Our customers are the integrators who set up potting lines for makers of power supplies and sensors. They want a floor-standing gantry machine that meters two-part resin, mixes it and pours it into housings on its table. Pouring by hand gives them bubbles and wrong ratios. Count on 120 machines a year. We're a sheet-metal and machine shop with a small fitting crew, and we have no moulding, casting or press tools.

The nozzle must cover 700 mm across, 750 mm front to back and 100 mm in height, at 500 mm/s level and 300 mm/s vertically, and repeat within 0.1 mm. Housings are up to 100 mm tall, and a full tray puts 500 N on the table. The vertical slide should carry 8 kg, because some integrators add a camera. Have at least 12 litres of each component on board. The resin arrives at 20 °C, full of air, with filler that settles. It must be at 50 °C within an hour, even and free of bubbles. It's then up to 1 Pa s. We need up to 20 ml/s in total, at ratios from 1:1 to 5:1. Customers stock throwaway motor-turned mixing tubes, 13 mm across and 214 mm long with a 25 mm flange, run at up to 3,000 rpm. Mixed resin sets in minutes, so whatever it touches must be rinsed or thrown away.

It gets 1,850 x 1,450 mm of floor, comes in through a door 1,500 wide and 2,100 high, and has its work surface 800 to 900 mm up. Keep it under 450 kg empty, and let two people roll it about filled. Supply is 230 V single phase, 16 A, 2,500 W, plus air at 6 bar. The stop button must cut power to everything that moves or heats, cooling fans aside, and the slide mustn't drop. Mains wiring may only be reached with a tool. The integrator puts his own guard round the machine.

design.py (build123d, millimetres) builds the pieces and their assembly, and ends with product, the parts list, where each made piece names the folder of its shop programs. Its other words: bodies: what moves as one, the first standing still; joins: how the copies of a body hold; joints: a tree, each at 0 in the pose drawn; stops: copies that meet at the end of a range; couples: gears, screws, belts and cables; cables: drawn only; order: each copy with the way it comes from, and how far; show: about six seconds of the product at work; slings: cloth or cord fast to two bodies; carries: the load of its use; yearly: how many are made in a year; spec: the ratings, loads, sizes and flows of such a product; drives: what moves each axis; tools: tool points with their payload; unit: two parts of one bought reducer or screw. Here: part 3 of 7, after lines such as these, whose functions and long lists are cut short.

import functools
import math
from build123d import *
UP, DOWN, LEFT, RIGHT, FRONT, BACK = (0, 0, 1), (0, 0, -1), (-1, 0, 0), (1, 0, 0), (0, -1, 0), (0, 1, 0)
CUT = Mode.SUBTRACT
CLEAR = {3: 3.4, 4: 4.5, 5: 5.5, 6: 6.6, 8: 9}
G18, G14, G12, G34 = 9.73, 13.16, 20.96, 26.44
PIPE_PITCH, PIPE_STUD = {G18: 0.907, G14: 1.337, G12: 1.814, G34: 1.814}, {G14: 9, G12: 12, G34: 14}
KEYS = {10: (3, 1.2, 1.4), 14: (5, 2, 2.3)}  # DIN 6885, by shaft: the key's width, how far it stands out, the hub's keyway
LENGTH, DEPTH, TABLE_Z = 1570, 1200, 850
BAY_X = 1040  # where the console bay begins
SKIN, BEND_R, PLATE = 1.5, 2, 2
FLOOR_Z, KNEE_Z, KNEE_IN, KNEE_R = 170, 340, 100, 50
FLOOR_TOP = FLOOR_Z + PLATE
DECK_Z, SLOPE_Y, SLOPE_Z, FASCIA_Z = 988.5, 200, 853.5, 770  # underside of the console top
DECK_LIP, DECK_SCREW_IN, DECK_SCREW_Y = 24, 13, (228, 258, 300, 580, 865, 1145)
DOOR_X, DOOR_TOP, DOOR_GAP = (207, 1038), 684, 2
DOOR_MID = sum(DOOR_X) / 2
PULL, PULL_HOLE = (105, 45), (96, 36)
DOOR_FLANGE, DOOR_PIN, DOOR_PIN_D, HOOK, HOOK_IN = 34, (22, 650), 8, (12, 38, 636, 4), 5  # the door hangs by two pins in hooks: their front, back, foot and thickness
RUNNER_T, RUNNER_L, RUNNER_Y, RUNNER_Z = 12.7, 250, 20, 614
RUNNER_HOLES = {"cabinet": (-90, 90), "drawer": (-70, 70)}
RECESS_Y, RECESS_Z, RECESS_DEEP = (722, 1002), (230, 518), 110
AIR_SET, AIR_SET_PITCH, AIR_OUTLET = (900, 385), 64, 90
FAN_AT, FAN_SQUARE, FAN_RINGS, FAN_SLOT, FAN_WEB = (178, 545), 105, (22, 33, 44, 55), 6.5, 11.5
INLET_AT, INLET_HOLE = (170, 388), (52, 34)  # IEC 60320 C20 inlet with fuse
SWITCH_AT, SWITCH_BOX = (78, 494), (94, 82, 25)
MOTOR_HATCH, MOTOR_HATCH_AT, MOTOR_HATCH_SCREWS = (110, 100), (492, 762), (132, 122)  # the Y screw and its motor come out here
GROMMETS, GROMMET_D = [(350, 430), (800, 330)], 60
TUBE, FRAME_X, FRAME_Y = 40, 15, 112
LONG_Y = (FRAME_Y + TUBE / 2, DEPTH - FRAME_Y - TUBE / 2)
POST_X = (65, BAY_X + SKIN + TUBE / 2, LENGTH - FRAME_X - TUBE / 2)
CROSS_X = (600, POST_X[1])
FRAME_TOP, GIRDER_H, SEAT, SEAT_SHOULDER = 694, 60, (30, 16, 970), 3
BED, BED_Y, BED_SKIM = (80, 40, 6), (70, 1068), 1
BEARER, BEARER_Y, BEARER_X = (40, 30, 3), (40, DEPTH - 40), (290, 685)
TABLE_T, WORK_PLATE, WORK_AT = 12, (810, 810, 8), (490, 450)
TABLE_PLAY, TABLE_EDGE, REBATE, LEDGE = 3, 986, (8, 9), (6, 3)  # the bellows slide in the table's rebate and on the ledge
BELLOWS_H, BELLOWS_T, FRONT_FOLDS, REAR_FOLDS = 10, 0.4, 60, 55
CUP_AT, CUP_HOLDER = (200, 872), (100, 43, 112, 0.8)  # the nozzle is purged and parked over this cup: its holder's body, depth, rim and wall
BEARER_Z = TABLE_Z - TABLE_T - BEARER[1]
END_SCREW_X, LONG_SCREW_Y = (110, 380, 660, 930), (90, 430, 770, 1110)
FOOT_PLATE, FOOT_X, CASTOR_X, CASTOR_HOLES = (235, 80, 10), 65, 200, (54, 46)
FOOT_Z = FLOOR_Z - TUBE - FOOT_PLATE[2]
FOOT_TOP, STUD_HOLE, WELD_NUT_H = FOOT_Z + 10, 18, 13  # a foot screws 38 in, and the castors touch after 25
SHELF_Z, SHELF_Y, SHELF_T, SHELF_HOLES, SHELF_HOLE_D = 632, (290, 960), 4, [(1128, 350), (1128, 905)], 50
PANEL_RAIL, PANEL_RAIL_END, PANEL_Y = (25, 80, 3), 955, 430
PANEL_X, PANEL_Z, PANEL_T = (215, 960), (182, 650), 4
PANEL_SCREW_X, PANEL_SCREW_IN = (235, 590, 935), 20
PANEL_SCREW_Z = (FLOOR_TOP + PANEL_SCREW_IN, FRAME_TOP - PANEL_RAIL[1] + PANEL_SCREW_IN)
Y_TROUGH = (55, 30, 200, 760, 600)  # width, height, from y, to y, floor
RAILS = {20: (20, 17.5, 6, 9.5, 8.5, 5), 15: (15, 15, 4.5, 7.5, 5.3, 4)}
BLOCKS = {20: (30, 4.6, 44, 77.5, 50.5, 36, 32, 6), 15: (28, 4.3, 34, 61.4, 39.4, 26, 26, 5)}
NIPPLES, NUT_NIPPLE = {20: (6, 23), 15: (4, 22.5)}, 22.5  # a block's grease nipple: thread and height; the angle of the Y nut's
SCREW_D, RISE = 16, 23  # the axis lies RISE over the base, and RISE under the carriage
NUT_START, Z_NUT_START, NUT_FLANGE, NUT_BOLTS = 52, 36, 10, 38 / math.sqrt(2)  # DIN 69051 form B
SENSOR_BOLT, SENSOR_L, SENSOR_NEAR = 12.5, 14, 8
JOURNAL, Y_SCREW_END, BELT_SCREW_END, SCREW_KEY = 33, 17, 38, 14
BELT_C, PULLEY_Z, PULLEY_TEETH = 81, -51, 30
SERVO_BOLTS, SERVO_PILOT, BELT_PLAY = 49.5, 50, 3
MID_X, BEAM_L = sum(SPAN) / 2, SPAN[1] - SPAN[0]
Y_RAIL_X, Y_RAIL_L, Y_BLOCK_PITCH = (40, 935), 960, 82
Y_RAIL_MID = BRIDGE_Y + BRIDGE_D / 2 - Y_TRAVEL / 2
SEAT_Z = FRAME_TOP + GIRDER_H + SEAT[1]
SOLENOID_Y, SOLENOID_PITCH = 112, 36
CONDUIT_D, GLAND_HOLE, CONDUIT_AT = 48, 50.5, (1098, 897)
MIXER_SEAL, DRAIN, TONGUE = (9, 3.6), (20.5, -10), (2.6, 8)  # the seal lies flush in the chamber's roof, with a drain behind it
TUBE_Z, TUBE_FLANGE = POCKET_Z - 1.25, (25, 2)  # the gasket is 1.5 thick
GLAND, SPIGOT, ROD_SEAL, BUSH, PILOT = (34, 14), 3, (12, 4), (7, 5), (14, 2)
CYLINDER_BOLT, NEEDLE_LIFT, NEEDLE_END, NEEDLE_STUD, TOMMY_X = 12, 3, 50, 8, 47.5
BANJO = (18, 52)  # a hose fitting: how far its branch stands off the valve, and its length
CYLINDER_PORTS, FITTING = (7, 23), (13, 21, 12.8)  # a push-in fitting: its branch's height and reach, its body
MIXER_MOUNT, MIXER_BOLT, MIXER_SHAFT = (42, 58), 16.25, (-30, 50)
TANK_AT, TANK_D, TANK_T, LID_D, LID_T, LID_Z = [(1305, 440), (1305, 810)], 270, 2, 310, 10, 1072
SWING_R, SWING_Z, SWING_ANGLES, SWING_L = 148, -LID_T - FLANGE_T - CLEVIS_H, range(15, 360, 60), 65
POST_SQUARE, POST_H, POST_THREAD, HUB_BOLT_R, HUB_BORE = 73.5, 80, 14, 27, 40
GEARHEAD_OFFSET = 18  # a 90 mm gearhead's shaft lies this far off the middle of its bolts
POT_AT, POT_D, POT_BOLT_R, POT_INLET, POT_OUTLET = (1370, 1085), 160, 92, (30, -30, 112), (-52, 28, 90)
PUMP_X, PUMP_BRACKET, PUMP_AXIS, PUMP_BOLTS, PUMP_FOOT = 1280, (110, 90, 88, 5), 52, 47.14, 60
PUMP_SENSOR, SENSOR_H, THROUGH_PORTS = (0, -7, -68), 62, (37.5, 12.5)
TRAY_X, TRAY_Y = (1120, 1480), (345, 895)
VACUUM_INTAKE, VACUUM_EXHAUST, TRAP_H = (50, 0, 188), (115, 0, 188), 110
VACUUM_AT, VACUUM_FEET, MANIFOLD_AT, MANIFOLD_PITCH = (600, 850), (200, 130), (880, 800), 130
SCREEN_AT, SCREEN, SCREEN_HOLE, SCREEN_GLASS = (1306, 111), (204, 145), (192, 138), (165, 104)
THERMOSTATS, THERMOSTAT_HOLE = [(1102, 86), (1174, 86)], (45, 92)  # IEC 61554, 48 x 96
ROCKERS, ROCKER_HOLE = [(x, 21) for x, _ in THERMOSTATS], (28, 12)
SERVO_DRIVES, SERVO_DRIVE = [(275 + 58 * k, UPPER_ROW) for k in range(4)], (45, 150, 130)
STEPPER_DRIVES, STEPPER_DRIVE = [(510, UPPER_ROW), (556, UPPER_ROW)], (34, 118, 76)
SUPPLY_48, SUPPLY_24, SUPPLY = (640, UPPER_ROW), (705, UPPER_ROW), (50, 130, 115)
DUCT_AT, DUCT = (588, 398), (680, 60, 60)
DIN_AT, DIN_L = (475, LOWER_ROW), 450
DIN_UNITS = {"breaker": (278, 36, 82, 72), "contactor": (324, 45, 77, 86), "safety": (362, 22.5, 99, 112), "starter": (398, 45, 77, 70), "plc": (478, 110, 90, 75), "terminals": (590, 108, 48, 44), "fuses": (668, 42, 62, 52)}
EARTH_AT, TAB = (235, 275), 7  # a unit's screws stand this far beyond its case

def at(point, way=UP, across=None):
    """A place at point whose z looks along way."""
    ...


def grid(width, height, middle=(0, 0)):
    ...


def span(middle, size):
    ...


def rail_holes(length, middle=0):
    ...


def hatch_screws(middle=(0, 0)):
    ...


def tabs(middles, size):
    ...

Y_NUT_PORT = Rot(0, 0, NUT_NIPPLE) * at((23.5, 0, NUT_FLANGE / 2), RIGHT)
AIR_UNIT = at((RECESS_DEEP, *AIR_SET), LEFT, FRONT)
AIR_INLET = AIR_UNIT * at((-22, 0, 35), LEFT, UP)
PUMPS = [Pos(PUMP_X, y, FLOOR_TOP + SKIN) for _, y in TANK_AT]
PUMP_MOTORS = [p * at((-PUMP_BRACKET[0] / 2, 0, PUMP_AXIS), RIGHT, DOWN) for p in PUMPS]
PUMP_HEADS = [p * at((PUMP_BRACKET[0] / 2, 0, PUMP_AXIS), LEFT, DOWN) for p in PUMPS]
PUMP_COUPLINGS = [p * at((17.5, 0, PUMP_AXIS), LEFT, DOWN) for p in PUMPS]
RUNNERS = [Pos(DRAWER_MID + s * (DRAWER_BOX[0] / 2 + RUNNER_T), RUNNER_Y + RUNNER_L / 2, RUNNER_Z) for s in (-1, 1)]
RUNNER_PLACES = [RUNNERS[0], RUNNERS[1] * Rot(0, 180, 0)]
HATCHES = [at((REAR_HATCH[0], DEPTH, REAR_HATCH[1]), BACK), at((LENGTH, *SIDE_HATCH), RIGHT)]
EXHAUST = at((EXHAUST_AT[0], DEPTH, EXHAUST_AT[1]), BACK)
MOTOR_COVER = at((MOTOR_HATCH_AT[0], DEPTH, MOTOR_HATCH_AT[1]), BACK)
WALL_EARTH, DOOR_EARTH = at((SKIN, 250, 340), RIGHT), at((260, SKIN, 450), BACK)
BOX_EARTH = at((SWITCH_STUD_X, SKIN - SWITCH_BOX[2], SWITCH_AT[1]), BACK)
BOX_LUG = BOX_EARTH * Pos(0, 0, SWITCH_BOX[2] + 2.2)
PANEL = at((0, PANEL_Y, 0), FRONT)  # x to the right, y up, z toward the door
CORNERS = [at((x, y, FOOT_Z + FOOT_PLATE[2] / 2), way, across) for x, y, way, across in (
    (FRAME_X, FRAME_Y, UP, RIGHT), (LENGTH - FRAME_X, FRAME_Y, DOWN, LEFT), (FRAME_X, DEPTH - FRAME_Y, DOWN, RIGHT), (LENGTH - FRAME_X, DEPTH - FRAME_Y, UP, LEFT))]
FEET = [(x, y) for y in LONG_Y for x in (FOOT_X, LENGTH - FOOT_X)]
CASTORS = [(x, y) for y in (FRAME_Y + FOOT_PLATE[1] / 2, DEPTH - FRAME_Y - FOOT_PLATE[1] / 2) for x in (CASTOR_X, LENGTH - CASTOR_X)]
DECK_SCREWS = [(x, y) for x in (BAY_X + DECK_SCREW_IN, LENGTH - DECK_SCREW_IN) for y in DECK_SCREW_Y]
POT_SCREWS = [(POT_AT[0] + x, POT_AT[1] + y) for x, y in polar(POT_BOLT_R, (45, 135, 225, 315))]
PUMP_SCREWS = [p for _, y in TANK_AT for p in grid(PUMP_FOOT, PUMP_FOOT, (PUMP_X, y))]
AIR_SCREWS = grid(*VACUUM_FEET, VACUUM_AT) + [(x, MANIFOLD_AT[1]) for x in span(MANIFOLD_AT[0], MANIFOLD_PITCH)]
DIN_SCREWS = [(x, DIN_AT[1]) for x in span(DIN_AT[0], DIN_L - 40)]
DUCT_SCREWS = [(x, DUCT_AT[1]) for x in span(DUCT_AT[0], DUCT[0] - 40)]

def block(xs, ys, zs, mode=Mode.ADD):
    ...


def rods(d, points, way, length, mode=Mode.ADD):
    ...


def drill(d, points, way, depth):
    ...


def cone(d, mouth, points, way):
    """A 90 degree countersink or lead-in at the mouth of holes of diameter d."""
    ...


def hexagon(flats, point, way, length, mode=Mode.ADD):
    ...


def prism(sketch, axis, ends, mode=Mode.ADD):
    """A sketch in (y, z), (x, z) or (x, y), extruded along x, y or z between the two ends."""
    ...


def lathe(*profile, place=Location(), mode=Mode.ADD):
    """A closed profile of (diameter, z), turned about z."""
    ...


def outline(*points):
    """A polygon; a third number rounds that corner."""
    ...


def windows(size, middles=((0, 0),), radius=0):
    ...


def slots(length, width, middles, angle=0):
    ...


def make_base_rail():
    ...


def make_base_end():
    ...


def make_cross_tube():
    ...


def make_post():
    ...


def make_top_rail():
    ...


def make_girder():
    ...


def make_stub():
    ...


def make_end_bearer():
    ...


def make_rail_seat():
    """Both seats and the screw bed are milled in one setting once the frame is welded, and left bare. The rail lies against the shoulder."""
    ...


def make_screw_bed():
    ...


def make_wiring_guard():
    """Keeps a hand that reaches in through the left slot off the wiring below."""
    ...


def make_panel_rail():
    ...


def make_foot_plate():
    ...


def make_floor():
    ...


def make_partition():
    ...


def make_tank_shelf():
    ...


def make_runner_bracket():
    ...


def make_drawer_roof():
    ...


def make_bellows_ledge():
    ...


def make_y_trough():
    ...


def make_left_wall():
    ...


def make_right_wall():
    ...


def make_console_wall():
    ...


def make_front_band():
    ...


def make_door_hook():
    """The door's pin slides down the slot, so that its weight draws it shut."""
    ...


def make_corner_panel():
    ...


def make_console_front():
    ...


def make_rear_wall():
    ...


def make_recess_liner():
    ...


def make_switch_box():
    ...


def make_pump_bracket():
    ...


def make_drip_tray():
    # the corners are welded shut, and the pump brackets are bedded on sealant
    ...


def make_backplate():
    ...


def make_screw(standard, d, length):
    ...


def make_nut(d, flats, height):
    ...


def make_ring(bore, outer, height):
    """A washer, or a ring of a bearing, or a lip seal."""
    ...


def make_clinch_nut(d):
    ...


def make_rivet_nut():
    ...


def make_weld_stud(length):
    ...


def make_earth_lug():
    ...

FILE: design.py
@functools.cache
def make_grommet(hole, t=SKIN):
    with BuildPart() as ring:
        lathe((hole - 5, -t - 3), (hole - 1, -t - 3), (hole + 2, -t - 0.5), (hole + 2, -t), (hole, -t), (hole, 0), (hole + 6, 0), (hole + 6, 2), (hole - 5, 2))
    return ring.part


# ---- Guides and drives ----
def rail_section(size, play=0):
    width, h = RAILS[size][:2]
    w, waist = width / 2 + play, 0.365 * width + play
    half = [(w, 0), (w, 0.45 * h), (waist, 0.58 * h), (waist, 0.68 * h), (w, 0.8 * h), (w, 0.95 * h + play), (w - 0.05 * h, h + play)]
    return outline(*half, *[(-y, z) for y, z in half[::-1]])


@functools.cache
def make_rail(size, length):
    _, height, hole, head, sink, _ = RAILS[size]
    with BuildPart() as rail:
        prism(rail_section(size), "x", span(0, length))
        drill(hole, [(x, 0, height) for x in rail_holes(length)], DOWN, height)
        drill(head, [(x, 0, height) for x in rail_holes(length)], DOWN, sink)
    return rail.part


@functools.cache
def make_guide_block(size, nipple=True):
    height, gap, width, length, body, along, across, deep = BLOCKS[size]
    with BuildPart() as carriage:
        block(span(0, body), span(0, width), (gap, height))
        block(span(0, length), span(0, width - 1), (gap, height - 1.3))
        prism(rail_section(size, 0.15), "x", span(0, length), CUT)
        drill(RAILS[size][5], [(x, y, height) for x, y in grid(along, across)], DOWN, deep)
        if nipple:
            drill(NIPPLES[size][0], [(length / 2, 0, NIPPLES[size][1])], LEFT, 6)
    return carriage.part


def screw_key(end, mode=Mode.ADD):
    width, proud, _ = KEYS[10]
    prism(slots(SCREW_KEY, width, [(0, 1.5 + SCREW_KEY / 2 - JOURNAL - end)], 90), "x", (5 + proud - width, 5 + proud), mode)


@functools.cache
def make_ball_screw(thread, end):
    """Ends machined for a BK12 and a BF12 support."""
    with BuildPart() as screw:
        lathe((0, -JOURNAL - end), (9, -JOURNAL - end), (10, 0.5 - JOURNAL - end), (10, -JOURNAL), (12, -JOURNAL), (12, 0), (SCREW_D, 0), (SCREW_D, thread), (10, thread), (10, thread + 8),
              (8, thread + 8), (8, thread + 9.05), (10, thread + 9.05), (10, thread + 11.5), (9, thread + 12), (0, thread + 12))
        screw_key(end, CUT)
    return screw.part


@functools.cache
def make_screw_key():
    with BuildPart() as key:
        screw_key(0)
    return key.part


@functools.cache
def make_ball_nut(flush_nipple=True):
    with BuildPart() as nut:
        lathe((SCREW_D, 0), (48, 0), (48, NUT_FLANGE), (27.98, NUT_FLANGE), (27.98, 44), (27, 45), (SCREW_D, 45))
        for s in (-1, 1):
            block(span(0, 50), (s * 20, s * 25), (0, NUT_FLANGE), CUT)
        drill(5.5, [(x, y, 0) for x, y in grid(NUT_BOLTS, NUT_BOLTS) + [(-19, 0), (19, 0)]], UP, NUT_FLANGE)
        if flush_nipple:
            cone(2, 6, [(0, -20, NUT_FLANGE / 2)], BACK)
        else:
            lathe((0, -6), (6, -6), (6, 0), (9.6, 0), (9.6, 1), (0, 1), place=Y_NUT_PORT, mode=CUT)
    return nut.part


def motor_section(side, bolts, relief):
    with BuildSketch() as section:
        RectangleRounded(side, side, 4)
        with GridLocations(bolts + side / 2, bolts + side / 2, 2, 2):
            RectangleRounded(side / 2 + 2 * relief, side / 2 + 2 * relief, relief, mode=CUT)
    return section.sketch


@functools.cache
def make_servo(side, length, hole):
    """The flange's face on z = 0; power and encoder sockets on +x."""
    bolts, pilot, shaft, flange = (SERVO_BOLTS, SERVO_PILOT, 14, 8) if side == 60 else (2 * MIXER_BOLT, 30, 8, 5)
    with BuildPart() as case:
        prism(windows((side, side), radius=3), "z", (-flange, 0))
        prism(motor_section(side, bolts, hole / 2 + 2), "z", (16 - length, -flange))
        prism(motor_section(side - 2, bolts, hole / 2 + 2), "z", (-length, 16 - length))
        rods(pilot - 0.03, [(0, 0, 0)], UP, 2.5)
        for z in (9 - length, 32 - length):
            block((side / 2 - 2, side / 2 + 10), span(0, 16), span(z, 14))
        drill(hole, [(x, y, 0) for x, y in grid(bolts, bolts)], DOWN, flange)
        drill(shaft + 0.1, [(0, 0, 2.5)], DOWN, 43)
    return case.part


@functools.cache
def make_motor_shaft(d, length):
    with BuildPart() as shaft:
        lathe((0, -40), (d, -40), (d, length - 0.5), (d - 1, length), (0, length))
        if d in KEYS:
            prism(slots(16, KEYS[d][0] - 0.04, [(0, length - 10)], 90), "x", (0, d / 2 + KEYS[d][1]))
        else:
            block((-d, 0.5 - d / 2), span(0, d), (length - 20, length), CUT)
    return shaft.part


def keyway(bore, ends):
    if bore in KEYS:
        block((0, bore / 2 + KEYS[bore][2]), span(0, KEYS[bore][0] + 0.02), ends, CUT)


@functools.cache
def make_coupling(outer, length, first, second, screw):
    with BuildPart() as hub:
        lathe((first, 0), (outer, 0), (outer, 0.36 * length), (outer - 2, 0.36 * length), (outer - 2, 0.64 * length), (outer, 0.64 * length), (outer, length), (second, length), (second, length / 2 - 2), (first, length / 2 - 2))
        drill(screw, [(0, 0, 6), (0, 0, length - 6)], LEFT, outer / 2)
        keyway(first, (0, length / 2 - 2))
        keyway(second, (length / 2 - 2, length))
    return hub.part


PULLEY_D = PULLEY_TEETH * 3 / math.pi - 0.76  # HTD 3M, over the teeth


@functools.cache
def make_pulley(bore):
    with BuildSketch() as grooves:
        with PolarLocations(PULLEY_D / 2, PULLEY_TEETH):
            SlotOverall(2.6, 1.9)
    with BuildPart() as pulley:
        lathe((bore, 0), (26, 0), (26, 7), (32, 7), (32, 8), (PULLEY_D, 8), (PULLEY_D, 19), (32, 19), (32, 20), (bore, 20))
        prism(grooves.sketch, "z", (8, 19), CUT)
        drill(4, [(0, 0, 3.5)], LEFT, 13)
        keyway(bore, (0, 20))
    return pulley.part


@functools.cache
def make_belt():
    loop = lambda d: slots(BELT_C + d, d, [(0, BELT_C / 2)], 90)
    with BuildPart() as belt:
        prism(loop(PULLEY_D + 2.5) - loop(PULLEY_D), "z", (9, 18))
        rods(1.9, [(x, BELT_C / 2 + 3 * k, 9) for x in span(0, PULLEY_D - 0.4) for k in range(-10, 11)], UP, 9)
    return belt.part


@functools.cache
def make_photo_switch():
    with BuildPart() as case:
        block(span(0, 34), (-RISE, 12 - RISE), (0, SENSOR_L))
        drill(CLEAR[3], [(x, -RISE, SENSOR_L / 2) for x in span(0, 2 * SENSOR_BOLT)], BACK, 12)
    return case.part


@functools.cache
def make_pump_motor():
    with BuildPart() as case:
        prism(windows((60, 60), radius=4), "z", (-8, 0))
        rods(52, [(0, 0, -8)], DOWN, 52)
        prism(motor_section(57, PUMP_BOLTS, 4.8), "z", (-136, -60))
        rods(38.1, [(0, 0, 0)], UP, 2)
        block((-36, -27), span(0, 18), (-132, -120))
        drill(CLEAR[5], [(x, y, 0) for x, y in grid(PUMP_BOLTS, PUMP_BOLTS)], DOWN, 8)
        drill(14.1, [(0, 0, 2)], DOWN, 42.5)
    return case.part


@functools.cache
def make_gear_pump():
    with BuildPart() as case:
        prism(windows((60, 60), radius=4), "z", (-8, 0))
        prism(slots(72, 37, [(0, 0)]), "z", (-68, -8))
        rods(38.1, [(0, 0, 0)], UP, 2)
        rods(19, [(-30, 0, -42)], LEFT, 16)
        hexagon(30, (-46, 0, -42), LEFT, 16)  # the inlet's compression nut
        rods(16, [(0, -30, -42)], BACK, 18)
        hexagon(19, (0, -30, -42), FRONT, 14)  # the outlet's
        drill(G14, [PUMP_SENSOR], UP, 11)  # a gauge port on the delivery side
        drill(CLEAR[5], [(x, y, 0) for x, y in grid(PUMP_BOLTS, PUMP_BOLTS)], DOWN, 8)
        drill(10.1, [(0, 0, 2)], DOWN, 42.5)
    return case.part


@functools.cache
def make_pressure_sensor():
    with BuildPart() as case:
        lathe((0, -9), (G14, -9), (G14, 0), (19, 0), (19, SENSOR_H - 14), (12, SENSOR_H - 12), (12, SENSOR_H), (0, SENSOR_H))
        hexagon(19, (0, 0, 0), UP, 9)
    return case.part


GEARHEAD_H, STIRRER_TOP = 78, 216


@functools.cache
def make_stirrer_motor():
    with BuildSketch() as finned:
        Circle(40)
        with PolarLocations(40, 24):
            Rectangle(4, 4)
    with BuildPart() as case:
        prism(windows((90, 90), radius=7), "z", (0, GEARHEAD_H))
        prism(finned.sketch, "z", (GEARHEAD_H, 170))
        lathe((0, 170), (93, 170), (93, STIRRER_TOP - 5), (85, STIRRER_TOP), (0, STIRRER_TOP))
        prism(windows((44, 42), [(0, GEARHEAD_H + 24)], 4), "x", (-68, -36))
        rods(20, [(-68, 0, GEARHEAD_H + 16)], LEFT, 10)
        rods(34, [(GEARHEAD_OFFSET, 0, 0)], DOWN, 3)
        for d in (30, 50, 70):
            lathe((d, STIRRER_TOP - 2), (d + 10, STIRRER_TOP - 2), (d + 10, STIRRER_TOP), (d, STIRRER_TOP), mode=CUT)
        drill(CLEAR[6], [(x, y, 0) for x, y in grid(POST_SQUARE, POST_SQUARE)], UP, GEARHEAD_H)
        drill(15.1, [(GEARHEAD_OFFSET, 0, -3)], UP, 43.5)
    return case.part


@functools.cache
def make_stirrer_output():
    with BuildPart() as shaft:
        lathe((0, -32), (14, -32), (15, -31.5), (15, 40), (0, 40))
        block((0, 9.5), span(0, 4.96), (-30, -8))
    return shaft.part


# ---- Valve fittings ----
@functools.cache
def make_needle_cylinder():
    with BuildPart() as case:
        prism(windows((GLAND[0], GLAND[0]), radius=3), "z", (0, 30))
        lathe((0, 30), (12, 30), (12, 33), (16, 33), (16, 41), (0, 41))  # the stroke's adjuster
        drill(5, [(0, GLAND[0] / 2, z) for z in CYLINDER_PORTS], FRONT, 5)
        drill(CLEAR[4], [(k * CYLINDER_BOLT, k * CYLINDER_BOLT, 0) for k in (-1, 1)], UP, 30)
        rods(PILOT[0], [(0, 0, 0)], DOWN, PILOT[1])
        drill(8.1, [(0, 0, -PILOT[1])], UP, PILOT[1] + 20 + NEEDLE_LIFT)  # the piston has 1 to spare when the needle sits
    return case.part


@functools.cache
def make_cylinder_rod():
    with BuildPart() as rod:
        rods(8, [(0, 0, -6)], UP, 26)
        drill(4, [(0, 0, -6)], UP, 10)
        for s in (-1, 1):
            block((s * 3.5, s * 4), span(0, 8), (-6, -2.5), CUT)  # spanner flats
    return rod.part


@functools.cache
def make_push_in(run):
    """An elbow, or with a run a tee; the branch lies along x."""
    level, reach, body = FITTING
    with BuildPart() as fitting:
        rods(5, [(0, 0, 0)], DOWN, 4)
        hexagon(8, (0, 0, 0), UP, 4)
        rods(body, [(0, 0, 4)], UP, level - 4 + (reach if run else body / 2))
        rods(body - 1, [(0, 0, level)], RIGHT, reach)
    return fitting.part


@functools.cache
def make_hose_fitting():
    """A banjo: its hollow screw lies along z, the hose and its compression nut along y."""
    off, length = BANJO
    with BuildPart() as fitting:
        rods(G14, [(0, 0, 0)], DOWN, 8)
        rods(20, [(0, 0, 0)], UP, off + 11)
        hexagon(17, (0, 0, off + 11), UP, 6)
        rods(16, [(0, 0, off)], BACK, length - 16)
        hexagon(19, (0, length, off), FRONT, 16)
        drill(8, [(0, 0, -8)], UP, off + 14)
        drill(10, [(0, 0, off)], BACK, length)
    return fitting.part


def make_flush_valve():
    with BuildPart() as valve:
        rods(5, [(0, 0, 0)], DOWN, 5)
        hexagon(12, (0, 0, 0), UP, 5)
        rods(24, [(0, 0, 5)], UP, 20)
        rods(11, [(x, 0, 16) for x in (-6, 6)], BACK, 22)  # solvent and purge air
        drill(2.5, [(0, 0, -5)], UP, 12)
    return valve.part


TUBE_TIP = 214


def make_mixing_tube():
    with BuildPart() as tube:
        lathe((18.6, 0), (TUBE_FLANGE[0], 0), (TUBE_FLANGE[0], -TUBE_FLANGE[1]), (20.2, -TUBE_FLANGE[1]), (20.2, -12), (13, -26), (13, 26 - TUBE_TIP), (4, -TUBE_TIP), (2.4, -TUBE_TIP), (10.4, 26 - TUBE_TIP), (10.4, -25), (15, -11), (18.6, -11))
    return tube.part


def make_mixing_element():
    with BuildPart() as element:
        lathe((0, -4), (8, -4), (8, -19), (3, -22), (3, -184), (0, -184))
        block(span(0, 1.2), span(0, 17.6), (-10.9, -4))  # these vanes sweep the chamber, and run on the tube's step
        for k in range(13):
            with Locations(Pos(0, 0, -34 - 12 * k) * Rot(0, 0, 90 * k)):
                Box(10.1, 1.2, 10)
        block(span(0, 5.4), span(0, TONGUE[0] + 0.2), (-5 - TONGUE[1], -4), CUT)
    return element.part


@functools.cache
def make_plunger():
    with BuildPart() as body:
        lathe((2.6, 0), (3.2, 0), (4, 0.4), (4, 9), (0, 9), (0, 1.75), (2.6, 1.75))
        hexagon(2, (0, 0, 9), DOWN, 2, CUT)
    return body.part


@functools.cache
def make_plunger_ball():
    with BuildPart() as ball:
        with Locations((0, 0, 0.45)):
            Sphere(1.25)
    return ball.part


def make_solenoid_valve():
    with BuildPart() as valve:
        block(span(0, 50), span(0, 22), (-62, 0))
        block(span(0, 28), span(0, 22), (-100, -62))
        rods(11, [(-25, 0, z) for z in (-20, -42)], LEFT, 10)
        rods(11, [(25, 0, -31)], RIGHT, 10)
        drill(4, [(x, 0, 0) for x in span(0, SOLENOID_PITCH)], DOWN, 9)
    return valve.part


@functools.cache
def make_bulkhead(thread, body, length):
    """A panel connector or a push-in bulkhead union."""
    with BuildPart() as fitting:
        lathe((0, -12), (thread, -12), (thread, 0), (body + 2, 0), (body + 2, 3), (body, 3), (body, length / 2), (body - 4, length / 2 + 2), (body - 4, length), (0, length))
    return fitting.part


@functools.cache
def make_conduit_gland():
    with BuildPart() as gland:
        lathe((42, -12), (50, -12), (50, 0), (56, 0), (56, 16), (59, 18), (59, 72), (55, 84), (CONDUIT_D + 1, 84), (CONDUIT_D + 1, 50), (42, 50))
        hexagon(58, (0, 0, 0), UP, 11)
        drill(42, [(0, 0, 0)], UP, 11)
    return gland.part


# ---- Tank fittings ----
@functools.cache
def make_swing_bolt():
    with BuildPart() as bolt:
        rods(18, [(0, -4.5, 0)], BACK, 9)
        rods(8, [(0, 0, 0)], UP, SWING_L)
        drill(8, [(0, -4.5, 0)], BACK, 9)
    return bolt.part


@functools.cache
def make_swing_pin():
    with BuildPart() as pin:
        lathe((0, -2), (12, -2), (12, 0), (7.95, 0), (7.95, 20.3), (6, 20.3), (6, 21.05), (7.95, 21.05), (7.95, 22.5), (7, 23), (0, 23))
    return pin.part


@functools.cache
def make_eye_nut():
    with BuildPart() as nut:
        lathe((0, 0), (20, 0), (17, 8.5), (0, 8.5))
        with Locations(at((0, 0, 18.2), RIGHT)):
            Torus(14, 3.8)
        drill(8, [(0, 0, 0)], UP, 12)
    return nut.part


def valve_body(thread, flats, height):
    rods(thread, [(0, 0, 0)], DOWN, PIPE_STUD[thread])
    hexagon(flats, (0, 0, 0), UP, 0.2 * height)
    rods(flats, [(0, 0, 0.2 * height)], UP, 0.6 * height)
    hexagon(flats, (0, 0, 0.8 * height), UP, 0.2 * height)


@functools.cache
def make_ball_valve(thread, flats, height, breather=False):
    with BuildPart() as valve:
        valve_body(thread, flats, height)
        rods(0.8 * thread, [(0, 0, height)], UP, 0.15 * height)
        hexagon(flats - 4, (0, 0, 1.15 * height), UP, 0.3 * height)  # the hose's compression nut
        rods(8, [(0, 0, height / 2)], FRONT, flats / 2 + 13)
        if breather:
            rods(10, [(0, 0, height / 2)], BACK, flats / 2 + 6)
            rods(18, [(0, flats / 2 + 6, height / 2)], BACK, 30)
        drill(0.55 * thread, [(0, 0, -PIPE_STUD[thread])], UP, PIPE_STUD[thread] + 1.45 * height)
    return valve.part


@functools.cache
def make_valve_lever(flats, height):
    with BuildPart() as lever:
        prism(slots(58, 13, [(-20, height / 2)]), "y", (-flats / 2 - 13, -flats / 2 - 8))
        drill(8, [(0, 0, height / 2)], FRONT, flats / 2 + 13)
    return lever.part


@functools.cache
def make_refill_valve():
    with BuildPart() as valve:
        valve_body(G12, 30, 52)
        rods(22, [(0, 0, 30)], FRONT, 42)
        block(span(0, 36), span(0, 36), (52, 74))
    return valve.part


@functools.cache
def make_refill_actuator():
    with BuildPart() as case:
        prism(windows((54, 58), radius=9), "z", (86, 188))
        rods(20, [(0, -29, z) for z in (122, 148)], FRONT, 14)
    return case.part


@functools.cache
def make_refill_caps():
    with BuildPart() as caps:
        prism(windows((52, 56), radius=12), "z", (74, 86))
        lathe((0, 188), (52, 188), (52, 194), (34, 201), (0, 201))
    return caps.part


@functools.cache
def make_gauge():
    with BuildPart() as gauge:
        rods(G14, [(0, 0, 0)], DOWN, 9)
        hexagon(14, (0, 0, 0), UP, 24)
        rods(44, [(0, -12, 43)], BACK, 24)
        drill(38, [(0, -12, 43)], BACK, 2)
    return gauge.part


@functools.cache
def make_level_switch():
    with BuildPart() as switch:
        lathe((0, 8), (10, 8), (10, -LID_T - 1.5), (17, -LID_T - 1.5), (17, -LID_T - 6), (8, -LID_T - 6), (8, -300), (0, -300))
        rods(26, [(0, 0, -70), (0, 0, -260)], DOWN, 26)  # the high and the low float
    return switch.part


@functools.cache
def make_sight_glass():
    with BuildPart() as plug:
        rods(G34, [(0, 0, 0)], DOWN, 9)
        hexagon(36, (0, 0, 0), UP, 12)
        drill(22, [(0, 0, 12)], DOWN, 3)
    return plug.part


def make_solvent_pot():
    with BuildPart() as pot:
        lathe((0, -200), (POT_D - 30, -200), (POT_D, -185), (POT_D, 0), (POT_D + 44, 0), (POT_D + 44, 3), (POT_D, 3), (POT_D, 68), (POT_D + 6, 68), (POT_D + 6, 78), (0, 78))
        drill(CLEAR[5], [(x - POT_AT[0], y - POT_AT[1], 0) for x, y in POT_SCREWS], UP, 3)
        rods(16, [POT_INLET], DOWN, 34)
        rods(22, [POT_OUTLET], DOWN, 12)
        drill(G14, [POT_OUTLET], DOWN, 11)
        rods(30, [(0, 0, 78)], UP, 56)
        rods(12, [(0, 0, 122)], RIGHT, 52)
    return pot.part


def make_solvent_valve():
    with BuildPart() as valve:
        lathe((0, -9), (G14, -9), (G14, 0), (19, 0), (19, 8), (22, 8), (22, 36), (34, 40), (34, 66), (30, 68), (0, 68))
        hexagon(19, (0, 0, 0), UP, 8)
        rods(11, [(0, 0, 22), (0, 0, 54)], LEFT, 28)  # the solvent's outlet, and the pilot air
    return valve.part


@functools.cache
def make_relief_valve():
    with BuildPart() as valve:
        lathe((0, -PIPE_STUD[G12]), (G12, -PIPE_STUD[G12]), (G12, 0), (24, 0), (24, 46), (14, 50), (14, 58), (0, 58))
        hexagon(27, (0, 0, 0), UP, 10)
        drill(12, [(0, 0, -PIPE_STUD[G12])], UP, 18)
        drill(10, [(0, -12, 22)], BACK, 24)
    return valve.part


def make_vacuum_pump():
    with BuildPart() as pump:
        prism(windows((VACUUM_FEET[0] + 30, VACUUM_FEET[1] + 24), radius=8), "z", (0, 6))
        block((-70, 70), (-35, 35), (6, 40))
        rods(110, [(-150, 0, 88)], RIGHT, 170)
        prism(windows((96, 128), [(0, 94)], 14), "x", (20, 150))
        rods(22, [VACUUM_INTAKE, VACUUM_EXHAUST], DOWN, 30)
        drill(G14, [VACUUM_INTAKE], DOWN, 12)
        drill(CLEAR[6], [(x, y, 0) for x, y in grid(*VACUUM_FEET)], UP, 6)
    return pump.part


def make_vacuum_trap():
    with BuildPart() as trap:
        lathe((0, -9), (G14, -9), (G14, 0), (20, 0), (20, 10), (56, 20), (56, TRAP_H - 30), (62, TRAP_H - 30), (62, TRAP_H - 12), (20, TRAP_H - 12), (20, TRAP_H), (0, TRAP_H))
    return trap.part


def make_valve_island():
    with BuildPart() as island:
        block(span(0, MANIFOLD_PITCH + 20), span(0, 44), (0, 6))
        block(span(0, 104), span(0, 44), (6, 28))
        for k in range(4):
            block(span(25 * k - 37.5, 22), (-22, 70), (28, 62))
            rods(10, [(25 * k - 37.5, 0, 62)], UP, 10)
        for x in THROUGH_PORTS:  # the supply goes through to these unswitched
            block(span(x, 12), (-37, -22), (11, 23))
            rods(10, [(x, -31, 23)], UP, 14)
        drill(CLEAR[6], [(x, 0, 0) for x in span(0, MANIFOLD_PITCH)], UP, 6)
    return island.part


def make_air_set():
    with BuildPart() as unit:
        block(span(0, AIR_SET_PITCH + 16), (15, 35), (0, 2))
        block(span(0, 40), (15, 35), (2, 16))
        block(span(0, 44), (-18, 26), (13, 57))
        lathe((0, -88), (16, -84), (36, -66), (36, -18), (0, -18), place=at((0, 0, 35), BACK))
        rods(30, [(0, 26, 35)], BACK, 44)
        rods(14, [(22, 0, 35)], RIGHT, 16)
        drill(G14, [(-22, 0, 35)], RIGHT, 12)
        drill(CLEAR[5], [(x, 25, 0) for x in span(0, AIR_SET_PITCH)], UP, 2)
        drill(G18, [(0, 0, 57)], DOWN, 9)
    return unit.part


def make_inlet_elbow():
    with BuildPart() as fitting:
        rods(G14, [(0, 0, 0)], DOWN, 9)
        prism(outline((-9, 0), (20, 0), (20, 22), (-9, 22, 8)), "y", span(0, 18))
        drill(G14, [(20, 0, 12)], LEFT, 11)
        drill(8, [(20, 0, 12)], LEFT, 22)
        drill(8, [(0, 0, -9)], UP, 23)
    return fitting.part


def make_air_plug():
    with BuildPart() as plug:
        lathe((7.2, -9), (G14, -9), (G14, 0), (12, 0), (12, 14), (9, 15), (9, 18), (12, 19), (12, 22), (10, 23), (10, 28), (7.2, 28))
        hexagon(17, (0, 0, 0), UP, 6)
        drill(7.2, [(0, 0, 0)], UP, 6)
    return plug.part


def make_air_gauge():
    with BuildPart() as gauge:
        lathe((0, 50), (G18, 50), (G18, 57), (12, 57), (12, 62), (42, 62), (42, 82), (37, 82), (37, 80), (0, 80))
    return gauge.part


# ---- Cabinet fittings ----
@functools.cache
def make_levelling_foot():
    with BuildPart() as foot:
        lathe((0, 7), (90, 7), (90, 14), (78, 22), (36, 32), (16, 33), (16, FOOT_TOP), (0, FOOT_TOP))
        hexagon(24, (0, 0, 36), UP, 16)
    return foot.part


@functools.cache
def make_foot_pad():
    with BuildPart() as pad:
        lathe((0, 0), (84, 0), (88, 7), (0, 7))
    return pad.part


CASTOR_AXLE = (24, -64)


@functools.cache
def make_castor_fork():
    x, z = CASTOR_AXLE
    with BuildPart() as fork:
        prism(windows([s + 16 for s in CASTOR_HOLES], radius=6), "z", (-3, 0))
        rods(50, [(0, 0, -3)], DOWN, 14)
        for ends in ((-20, -16), (16, 20)):
            prism(outline((-18, -15), (x - 8, z - 9, 6), (x + 10, z - 9, 8), (19, -15)), "y", ends)
        rods(10, [(x, -20, z)], BACK, 40)
        drill(CLEAR[6], [(u, v, 0) for u, v in grid(*CASTOR_HOLES)], DOWN, 3)
    return fork.part


@functools.cache
def make_castor_wheel():
    with BuildPart() as wheel:
        lathe((10.1, -15.5), (22, -15.5), (26, -11), (46, -11), (50, -14), (58, -14), (63, -9), (63, 9), (58, 14), (50, 14), (46, 11), (26, 11), (22, 15.5), (10.1, 15.5), place=at((CASTOR_AXLE[0], 0, CASTOR_AXLE[1]), BACK))
    return wheel.part


def make_fan_frame():
    with BuildPart() as frame:
        prism(windows((120, 120), radius=6), "z", (0, 38))
        drill(116, [(0, 0, 0)], UP, 38)
        block(span(0, 118), span(0, 6), (34, 38))
        block(span(0, 6), span(0, 118), (34, 38))
        rods(8, [(0, 0, 10)], UP, 26)
        drill(4, [(x, y, 0) for x, y in grid(FAN_SQUARE, FAN_SQUARE)], UP, 10)
    return frame.part


def make_fan_rotor():
    with BuildPart() as rotor:
        rods(48, [(0, 0, 4)], UP, 29)
        for k in range(7):
            with Locations(Rot(0, 0, 360 * k / 7) * Pos(36, 0, 18) * Rot(40, 0, 0)):
                Box(38, 32, 1.5)
        drill(8.1, [(0, 0, 9.5)], UP, 24)
    return rotor.part


def snap_in(bezel, hole, height, depth):
    """A bezel on the panel's face, a case behind it, and a sprung barb at each side."""
    width, tall = hole[0] - 0.3, hole[1] - 0.3
    prism(windows(bezel, radius=2), "z", (0, height))
    prism(windows((width, tall), radius=1.2), "z", (-depth, 0))
    for s in (-1, 1):
        edge, arm = s * width / 2, min(tall / 4, 6)
        block((edge - s * 2.4, edge), span(0, 2 * arm + 2), (-10, 0), CUT)
        prism(outline(*[(edge - s, -0.5), (edge - s, -10), (edge, -10), (edge + s * 0.65, -SKIN - 0.05), (edge, -SKIN - 0.05), (edge, -0.5)][::s]), "y", (-arm, arm))


@functools.cache
def make_pull():
    with BuildPart() as pull:
        snap_in(PULL, PULL_HOLE, 2.5, 14)
        prism(windows((86, 20), [(0, -5)], 2), "z", (-12.5, 2.5), CUT)
        prism(windows((86, 30), radius=2), "z", (-12.5, -1), CUT)
    return pull.part


def make_mains_inlet():
    with BuildPart() as inlet:
        snap_in([s + 6 for s in INLET_HOLE], INLET_HOLE, 1.5, 30)
        prism(windows((40, 27), radius=3), "z", (-20, 1.5), CUT)
        prism(windows((5, 2), [(-7, -4), (7, -4), (0, 5)]), "z", (-20, -5))
    return inlet.part


def make_screen_case():
    with BuildPart() as case:
        snap_in(SCREEN, SCREEN_HOLE, 6, 32)
        prism(windows([s + 2.4 for s in SCREEN_GLASS]), "z", (3.5, 6), CUT)
    return case.part


def make_screen_glass():
    with BuildPart() as glass:
        prism(windows(SCREEN_GLASS), "z", (3.5, 5))
    return glass.part


@functools.cache
def make_thermostat():
    with BuildPart() as case:
        snap_in((48, 96), THERMOSTAT_HOLE, 5, 70)
        prism(windows((38, 20), [(0, 30), (0, 6)]), "z", (4.4, 5), CUT)
        rods(7, [(10.5 * k - 15.75, -30, 5) for k in range(4)], UP, 1)
    return case.part


@functools.cache
def make_rocker():
    with BuildPart() as switch:
        snap_in((32, 16), ROCKER_HOLE, 2, 16)
        prism(outline((-12, 2), (12, 2), (12, 7), (0, 4), (-12, 3.5)), "y", (-5, 5))
    return switch.part


@functools.cache
def make_button_body(collar):
    with BuildPart() as body:
        lathe((0, -16), (22, -16), (22, 0), (collar, 0), (collar, 1.5), (29, 1.6), (29, 8), (26, 10), (23, 10), (23, 7), (0, 7))
        block(span(0, 15), span(0, 15), (-48, -16))
    return body.part


@functools.cache
def make_button_cap():
    with BuildPart() as cap:
        lathe((0, 7), (22.8, 7), (22.8, 11), (20, 12), (0, 12))
    return cap.part


def make_stop_mushroom():
    with BuildPart() as cap:
        lathe((0, 7), (22.8, 7), (22.8, 20), (40, 22), (40, 30), (30, 35), (0, 36))
    return cap.part


def make_selector_knob():
    with BuildPart() as knob:
        lathe((0, 7), (22.8, 7), (22.8, 13), (0, 13))
        prism(slots(24, 7, [(0, 0)], 60), "z", (13, 24))
    return knob.part


def make_isolator():
    with BuildPart() as switch:
        prism(windows((48, 48), radius=4), "z", (-SKIN - 50, -SKIN))
        rods(22, [(0, 0, -SKIN)], UP, SWITCH_BOX[2] + 9)
        block(span(0, 3), (0, 12.6), (-SKIN, 0))
        block(span(0, 6), span(0, 6), (0, SWITCH_BOX[2] + 18))
    return switch.part


def make_isolator_handle():
    with BuildPart() as handle:
        lathe((0, 7.5), (36, 7.5), (34, 14), (0, 14))
        prism(slots(54, 13, [(0, -4)], 90), "z", (7.5, 30))
        block(span(0, 6), span(0, 6), (7.5, 18), CUT)
    return handle.part


def make_beacon_base():
    with BuildPart() as base:
        lathe((0, -12), (12, -12), (12, 0), (32, 0), (32, 22), (0, 22))
    return base.part


def make_beacon_lens():
    with BuildPart() as lens:
        lathe((0, 22), (34, 22), (34, 54), (29, 57), (0, 57))
    return lens.part

def make_bellows(length, folds):
    """A flat bellows along y, between two end plates."""
    pitch = (length - 2) / folds / 2
    tip = BELLOWS_T * math.hypot(pitch, BELLOWS_H) / BELLOWS_H / 2
    root, upper, lower = BELLOWS_H * tip / pitch, [], []
    for k in range(2 * folds + 1):
        y = 1 + k * pitch
        upper += [(y - tip, BELLOWS_H), (y + tip, BELLOWS_H)] if k % 2 else [(y, root)]
        lower += [(y, BELLOWS_H - root)] if k % 2 else [(y - tip, 0), (y + tip, 0)]
    across = (TABLE_EDGE - REBATE[0] + 0.5, BAY_X - 1)
    with BuildPart() as cloth:
        prism(outline(*lower, *upper[::-1]), "x", across)
        for ends in ((0, 1), (length - 1, length)):
            block(across, ends, (0, BELLOWS_H))
    return cloth.part


def make_cup_holder():
    body, deep, rim, wall = CUP_HOLDER
    with BuildPart() as holder:
        lathe((0, -deep), (body - 6, -deep), (body, 3 - deep), (body, 0), (rim, 0), (rim, wall), (body - 2 * wall, wall), (body - 2 * wall, 3.3 - deep), (body - 6.6, wall - deep), (0, wall - deep))
    return holder.part


def make_purge_cup():
    with BuildPart() as cup:
        lathe((0, 0), (88, 0), (95, 44), (98, 44), (98, 45), (94, 45), (87, 0.6), (0, 0.6))
    return cup.part


@functools.cache
def make_runner_outer():
    half = [(1.2, 16.3), (9, 16.3), (9, 14.5), (10.2, 14.5), (10.2, 17.5), (0, 17.5)]
    with BuildPart() as rail:
        prism(outline(*half, *[(x, -z) for x, z in half[::-1]]), "y", span(0, RUNNER_L))
        block((0, 10.2), (RUNNER_L / 2 - 2, RUNNER_L / 2), span(0, 35))
        drill(CLEAR[4], [(0, y, 0) for y in RUNNER_HOLES["cabinet"]], RIGHT, 1.2)
    return rail.part


@functools.cache
def make_runner_inner():
    half = [(RUNNER_T, 14.3), (8.8, 14.3), (8.8, 16.1), (1.4, 16.1), (1.4, 12.5), (RUNNER_T - 1.2, 12.5)]
    with BuildPart() as rail:
        prism(outline(*half, *[(x, -z) for x, z in half[::-1]]), "y", (-RUNNER_L / 2, RUNNER_L / 2 - 2))
        drill(CLEAR[4], [(RUNNER_T, y, 0) for y in RUNNER_HOLES["drawer"]], LEFT, 1.2)
    return rail.part


# ---- Electrical units: x wide, y high, z out from the backplate ----
def terminal_rows(width, height, depth):
    for s in (-1, 1):
        block(span(0, width - 6), (s * (height / 2 - 5), s * (height / 2 - 17)), (depth, depth + 8))


@functools.cache
def make_control_unit(size):
    width, height, depth = size
    with BuildPart() as case:
        block(span(0, width), span(0, height), (0, depth))
        block(span(0, min(width, 30)), span(0, height + 4 * TAB), (0, 3))
        terminal_rows(*size)
        drill(CLEAR[4], [(x, y, 0) for x, y in tabs([(0, 0)], size)], UP, 3)
    return case.part


def din_section():
    half = [(12.5, 1), (12.5, 7.5), (17.5, 7.5), (17.5, 6.5), (13.5, 6.5), (13.5, 0)]
    return outline(*half, *[(-y, z) for y, z in half[::-1]])


def make_din_rail():
    with BuildPart() as rail:  # EN 60715 TH 35 x 7.5
        prism(din_section(), "x", span(0, DIN_L))
        drill(CLEAR[4], [(x - DIN_AT[0], 0, 0) for x, _ in DIN_SCREWS], UP, 1)
    return rail.part


def make_din_unit(name):
    _, width, height, depth = DIN_UNITS[name]
    with BuildPart() as case:
        block(span(0, width), span(0, height), (4, depth))
        block(span(0, width), span(0, 35), (6.5, 7.5), CUT)
        block(span(0, width), span(0, 32), (4, 6.5), CUT)
        terminal_rows(width, height, depth)
    return case.part


def make_duct():
    length, width, height = DUCT
    with BuildPart() as duct:
        block(span(0, length), span(0, width), (0, height))
        block(span(0, length), span(0, width - 4), (2, height), CUT)
        prism(windows((10, height), [(20 * k, height / 2 + 10) for k in range(-16, 17)]), "y", span(0, width), CUT)
        drill(CLEAR[4], [(x - DUCT_AT[0], 0, 0) for x, _ in DUCT_SCREWS], UP, 2)
    return duct.part


if __name__ == "__main__":
    assembly = Compound(children=[
        Pos(LENGTH / 2, LONG_Y[0], FLOOR_Z - TUBE / 2) * make_base_rail(),  # Base rail-1
        *[Pos(x, DEPTH / 2, FLOOR_Z - TUBE / 2) * Rot(0, 0, a) * make_base_end() for x, a in ((FRAME_X + TUBE / 2, -90), (POST_X[2], 90))],  # Base end
        *[Pos(x, DEPTH / 2, FLOOR_Z - TUBE / 2) * Rot(0, 0, 90) * make_cross_tube() for x in CROSS_X],  # Cross tube
        Pos(LENGTH / 2, LONG_Y[1], FLOOR_Z - TUBE / 2) * Rot(0, 0, 180) * make_base_rail(),  # Base rail-2
        *[place * make_foot_plate() for place in CORNERS],  # Foot plate
        *[at((x, y, FOOT_Z), DOWN) * make_nut(16, 24, WELD_NUT_H) for x, y in FEET],  # Weld nut
        *[Pos(x, y, (FLOOR_Z + FRAME_TOP - TUBE) / 2) * Rot(0, 90, 0) * make_post() for x in POST_X for y in LONG_Y],  # Post
        Pos(0, 0, FLOOR_Z) * make_floor(),  # Floor-1
        *[at((x, y, FLOOR_Z), DOWN) * make_clinch_nut(6) for x, y in PUMP_SCREWS + AIR_SCREWS],  # Clinch nut M6
        *[Pos(LENGTH / 2, y, FRAME_TOP - TUBE / 2) * make_top_rail() for y in LONG_Y],  # Top rail
        *[Pos(x, DEPTH / 2, FRAME_TOP + GIRDER_H / 2) * Rot(0, 0, 90) * make_girder() for x in (*Y_RAIL_X, *POST_X[1:])],  # Girder
        Pos(MID_X, sum(BED_Y) / 2, FRAME_TOP + BED[1] / 2) * Rot(0, 0, 90) * make_screw_bed(),  # Screw bed-1
        *[Pos(x, Y_RAIL_MID, SEAT_Z) * Rot(0, 0, 90) * make_rail_seat() for x in Y_RAIL_X],  # Rail seat
        *[Pos((PANEL_RAIL_END + SKIN) / 2, PANEL_Y + PANEL_T + PANEL_RAIL[0] / 2, z) * make_panel_rail() for z in (FLOOR_TOP + PANEL_RAIL[1] / 2, FRAME_TOP - PANEL_RAIL[1] / 2)],  # Panel rail
        Pos(0, 0, FRAME_TOP) * make_wiring_guard(),  # Wiring guard-1
        Pos(0, 0, SHELF_Z) * make_tank_shelf(),  # Tank shelf-1
        make_drawer_roof(),  # Drawer roof-1
        *[place * Rot(0, 0, a) * make_runner_bracket() for place, a in zip(RUNNERS, (0, 180))],  # Runner bracket
        *[place * at((-PLATE, y, 0), LEFT) * make_clinch_nut(4) for place in RUNNER_PLACES for y in RUNNER_HOLES["cabinet"]],  # Clinch nut M4
        *[Pos(x, y, (FRAME_TOP + GIRDER_H + BEARER_Z) / 2) * Rot(0, 90, 0) * make_stub() for x in Y_RAIL_X for y in BEARER_Y],  # Stub
        *[Pos((BAY_X + SKIN) / 2, y, BEARER_Z + BEARER[1] / 2) * make_end_bearer() for y in BEARER_Y],  # End bearer
        Pos(BAY_X, 0, 0) * make_partition(),  # Partition-1
        Pos(BAY_X, Y_TROUGH[2], Y_TROUGH[4]) * make_y_trough(),  # Y trough-1
        Pos(BAY_X, 0, 0) * make_console_wall(),  # Console wall-1
        Pos(BAY_X, DEPTH / 2, TABLE_Z - REBATE[1]) * Rot(0, 0, 90) * make_bellows_ledge(),  # Bellows ledge-1
        *[at((x, y, DECK_Z - SKIN), DOWN) * make_clinch_nut(4) for x, y in DECK_SCREWS if x < BAY_X + DECK_LIP],  # Clinch nut M4
        make_left_wall(),  # Left wall-1
        at((RECESS_DEEP + SKIN, sum(RECESS_Y) / 2, sum(RECESS_Z) / 2), LEFT, FRONT) * make_recess_liner(),  # Recess liner-1
        *[AIR_UNIT * at((x, 25, -SKIN), DOWN) * make_clinch_nut(5) for x in span(0, AIR_SET_PITCH)],  # Clinch nut M5
        WALL_EARTH * make_weld_stud(12),  # Earth stud-1
        Pos(LENGTH, 0, 0) * make_right_wall(),  # Right wall-1
        *[at((x, y, DECK_Z - SKIN), DOWN) * make_clinch_nut(4) for x, y in DECK_SCREWS if x > BAY_X + DECK_LIP],  # Clinch nut M4
        *[HATCHES[1] * at((x, y, -SKIN), DOWN) * make_clinch_nut(4) for x, y in hatch_screws()],  # Clinch nut M4
        Pos(0, DEPTH, 0) * make_rear_wall(),  # Rear wall-1
        *[HATCHES[0] * at((x, y, -SKIN), DOWN) * make_clinch_nut(4) for x, y in hatch_screws()],  # Clinch nut M4
        *[MOTOR_COVER * at((x, y, -SKIN), DOWN) * make_clinch_nut(4) for x, y in grid(*MOTOR_HATCH_SCREWS)],  # Clinch nut M4
        make_console_front(),  # Console front-1
        make_front_band(),  # Front band-1
        *[at((x, 0, 0), RIGHT) * make_door_hook() for x in span(DOOR_MID, DOOR_X[1] - DOOR_X[0] - 2 * HOOK_IN - HOOK[3])],  # Door hook
        make_corner_panel(),  # Corner panel-1
        *[Pos(x, y, TABLE_Z - TABLE_T) * make_rivet_nut() for x in END_SCREW_X for y in BEARER_Y],  # Rivet nut
        *[PANEL * Pos(x, z, -PANEL_T) * make_rivet_nut() for x in PANEL_SCREW_X for z in PANEL_SCREW_Z],  # Rivet nut
        WALL_EARTH * Pos(0, 0, 1) * make_ring(4.3, 8, 0.8),  # Earth lock washer-1
        WALL_EARTH * Pos(0, 0, 1.8) * make_earth_lug(),  # Earth lug-1
        WALL_EARTH * Pos(0, 0, 2.6) * make_nut(4, 7, 3.2),  # Nut M4-1
        *[Pos(x, y, 0) * make_levelling_foot() for x, y in FEET],  # Levelling foot
        *[Pos(x, y, 0) * make_foot_pad() for x, y in FEET],  # Foot pad
        *[Pos(x, y, FOOT_Z - WELD_NUT_H - 8) * make_nut(16, 24, 8) for x, y in FEET],  # Foot nut
        *[Pos(x, y, FOOT_Z) * make_castor_fork() for x, y in CASTORS],  # Castor fork
        *[Pos(x, y, FOOT_Z) * make_castor_wheel() for x, y in CASTORS],  # Castor wheel
        *[at((x, y - CASTOR_HOLES[1] / 2, FOOT_Z - 3), DOWN) * make_screw("ISO4762", 6, 12) for middle, y in CASTORS for x in span(middle, CASTOR_HOLES[0])],  # Cap screw M6x12
        *[at((x, y + CASTOR_HOLES[1] / 2, FOOT_Z - 3), DOWN) * make_screw("ISO4762", 6, 12) for middle, y in CASTORS for x in span(middle, CASTOR_HOLES[0])],  # Cap screw M6x12
        at((SKIN, *FAN_AT), RIGHT) * make_fan_frame(),  # Fan frame-1
        at((SKIN, *FAN_AT), RIGHT) * make_fan_rotor(),  # Fan rotor-1
        *[at((0, y, z), LEFT) * make_screw("ISO7380", 4, 10) for y, z in grid(FAN_SQUARE, FAN_SQUARE, FAN_AT)],  # Button screw M4x10
        at((0, *INLET_AT), LEFT) * make_mains_inlet(),  # Mains inlet-1
        at((SWITCH_AT[0], 0, SWITCH_AT[1]), FRONT) * make_isolator(),  # Isolator-1
        at((SWITCH_AT[0], -SWITCH_BOX[2], SWITCH_AT[1]), BACK) * make_switch_box(),  # Switch box-1
        BOX_EARTH * make_weld_stud(40),  # Long earth stud-1
        BOX_EARTH * Pos(0, 0, SWITCH_BOX[2] - SKIN - 3.2) * make_nut(4, 7, 3.2),  # Nut M4-2
        at((SWITCH_AT[0], -SWITCH_BOX[2], SWITCH_AT[1]), FRONT) * make_nut(22, 26, 4),  # Panel nut M22-1
        at((SWITCH_AT[0], -SWITCH_BOX[2], SWITCH_AT[1]), FRONT) * make_isolator_handle(),  # Isolator handle-1
        BOX_LUG * Pos(0, 0, -2.2) * make_nut(4, 7, 3.2),  # Nut M4-3
        BOX_LUG * Pos(0, 0, 1) * make_ring(4.3, 8, 0.8),  # Earth lock washer-2
        BOX_LUG * Pos(0, 0, 1.8) * make_earth_lug(),  # Earth lug-2
        BOX_LUG * Pos(0, 0, 2.6) * make_nut(4, 7, 3.2),  # Nut M4-4
        AIR_UNIT * make_air_set(),  # Air set-1
        AIR_UNIT * make_air_gauge(),  # Air gauge-1
        AIR_INLET * make_inlet_elbow(),  # Inlet elbow-1
        AIR_INLET * at((20, 0, 12), RIGHT) * make_air_plug(),  # Air plug-1
        *[AIR_UNIT * Pos(x, 25, 2) * make_screw("ISO4762", 5, 8) for x in span(0, AIR_SET_PITCH)],  # Cap screw M5x8
        *[at((BAY_X, y, z), LEFT) * make_grommet(GROMMET_D) for y, z in GROMMETS],  # Large grommet
        *[Pos(x, y, SHELF_Z) * make_grommet(SHELF_HOLE_D, SHELF_T) for x, y in SHELF_HOLES],  # Shelf grommet
        AIR_UNIT * Pos(AIR_OUTLET, 0, 0) * make_grommet(24),  # Small grommet-1
        EXHAUST * make_bulkhead(20, 22, 24),  # Exhaust union-1
        EXHAUST * at((0, 0, -SKIN), DOWN) * make_nut(20, 24, 4),  # Panel nut M20-1
        Pos(sum(TRAY_X) / 2, sum(TRAY_Y) / 2, FLOOR_TOP) * make_drip_tray(),  # Drip tray-1
        *[place * make_pump_bracket() for place in PUMPS],  # Pump bracket
        *[place * make_pump_motor() for place in PUMP_MOTORS],  # Pump motor
        *[place * make_motor_shaft(14, 53) for place in PUMP_MOTORS],  # Pump motor shaft
        *[place * at((x, y, -8), DOWN) * make_screw("ISO4762", 5, 16) for place in PUMP_MOTORS for x, y in grid(PUMP_BOLTS, PUMP_BOLTS)],  # Cap screw M5x16
        *[place * make_coupling(30, 35, 10, 14, 5) for place in PUMP_COUPLINGS],  # Coupling
        *[place * make_gear_pump() for place in PUMP_HEADS],  # Gear pump
        *[place * make_motor_shaft(10, 53) for place in PUMP_HEADS],  # Gear pump shaft
        *[place * at((x, y, -8), DOWN) * make_screw("ISO4762", 5, 16) for place in PUMP_HEADS for x, y in grid(PUMP_BOLTS, PUMP_BOLTS)],  # Cap screw M5x16
        *[place * at(PUMP_SENSOR, DOWN) * make_pressure_sensor() for place in PUMP_HEADS],  # Pressure sensor
        *[place * at((-r - 8, 0, z), LEFT) * make_screw("ISO4026", 5, 8) for place in PUMP_COUPLINGS for r, z in ((5, 6), (7, 29))],  # Set screw M5x8
        *[Pos(x, y, FLOOR_TOP + SKIN + PUMP_BRACKET[3]) * make_screw("ISO4762", 6, 16) for x, y in PUMP_SCREWS],  # Cap screw M6x16
        Pos(*VACUUM_AT, FLOOR_TOP) * make_vacuum_pump(),  # Vacuum pump-1
        Pos(*MANIFOLD_AT, FLOOR_TOP) * make_valve_island(),  # Valve island-1
        *[Pos(x, y, FLOOR_TOP + 6) * make_screw("ISO4762", 6, 12) for x, y in AIR_SCREWS],  # Cap screw M6x12
        Pos(*VACUUM_AT, FLOOR_TOP) * Pos(*VACUUM_INTAKE) * make_vacuum_trap(),  # Vacuum trap-1
        PANEL * make_backplate(),  # Backplate-1
        *[PANEL * Pos(x, z) * make_control_unit(SERVO_DRIVE) for x, z in SERVO_DRIVES],  # Servo drive
        *[PANEL * Pos(x, z) * make_control_unit(STEPPER_DRIVE) for x, z in STEPPER_DRIVES],  # Stepper drive
        PANEL * Pos(*SUPPLY_48) * make_control_unit(SUPPLY),  # Supply 48 V-1
        PANEL * Pos(*SUPPLY_24) * make_control_unit(SUPPLY),  # Supply 24 V-1
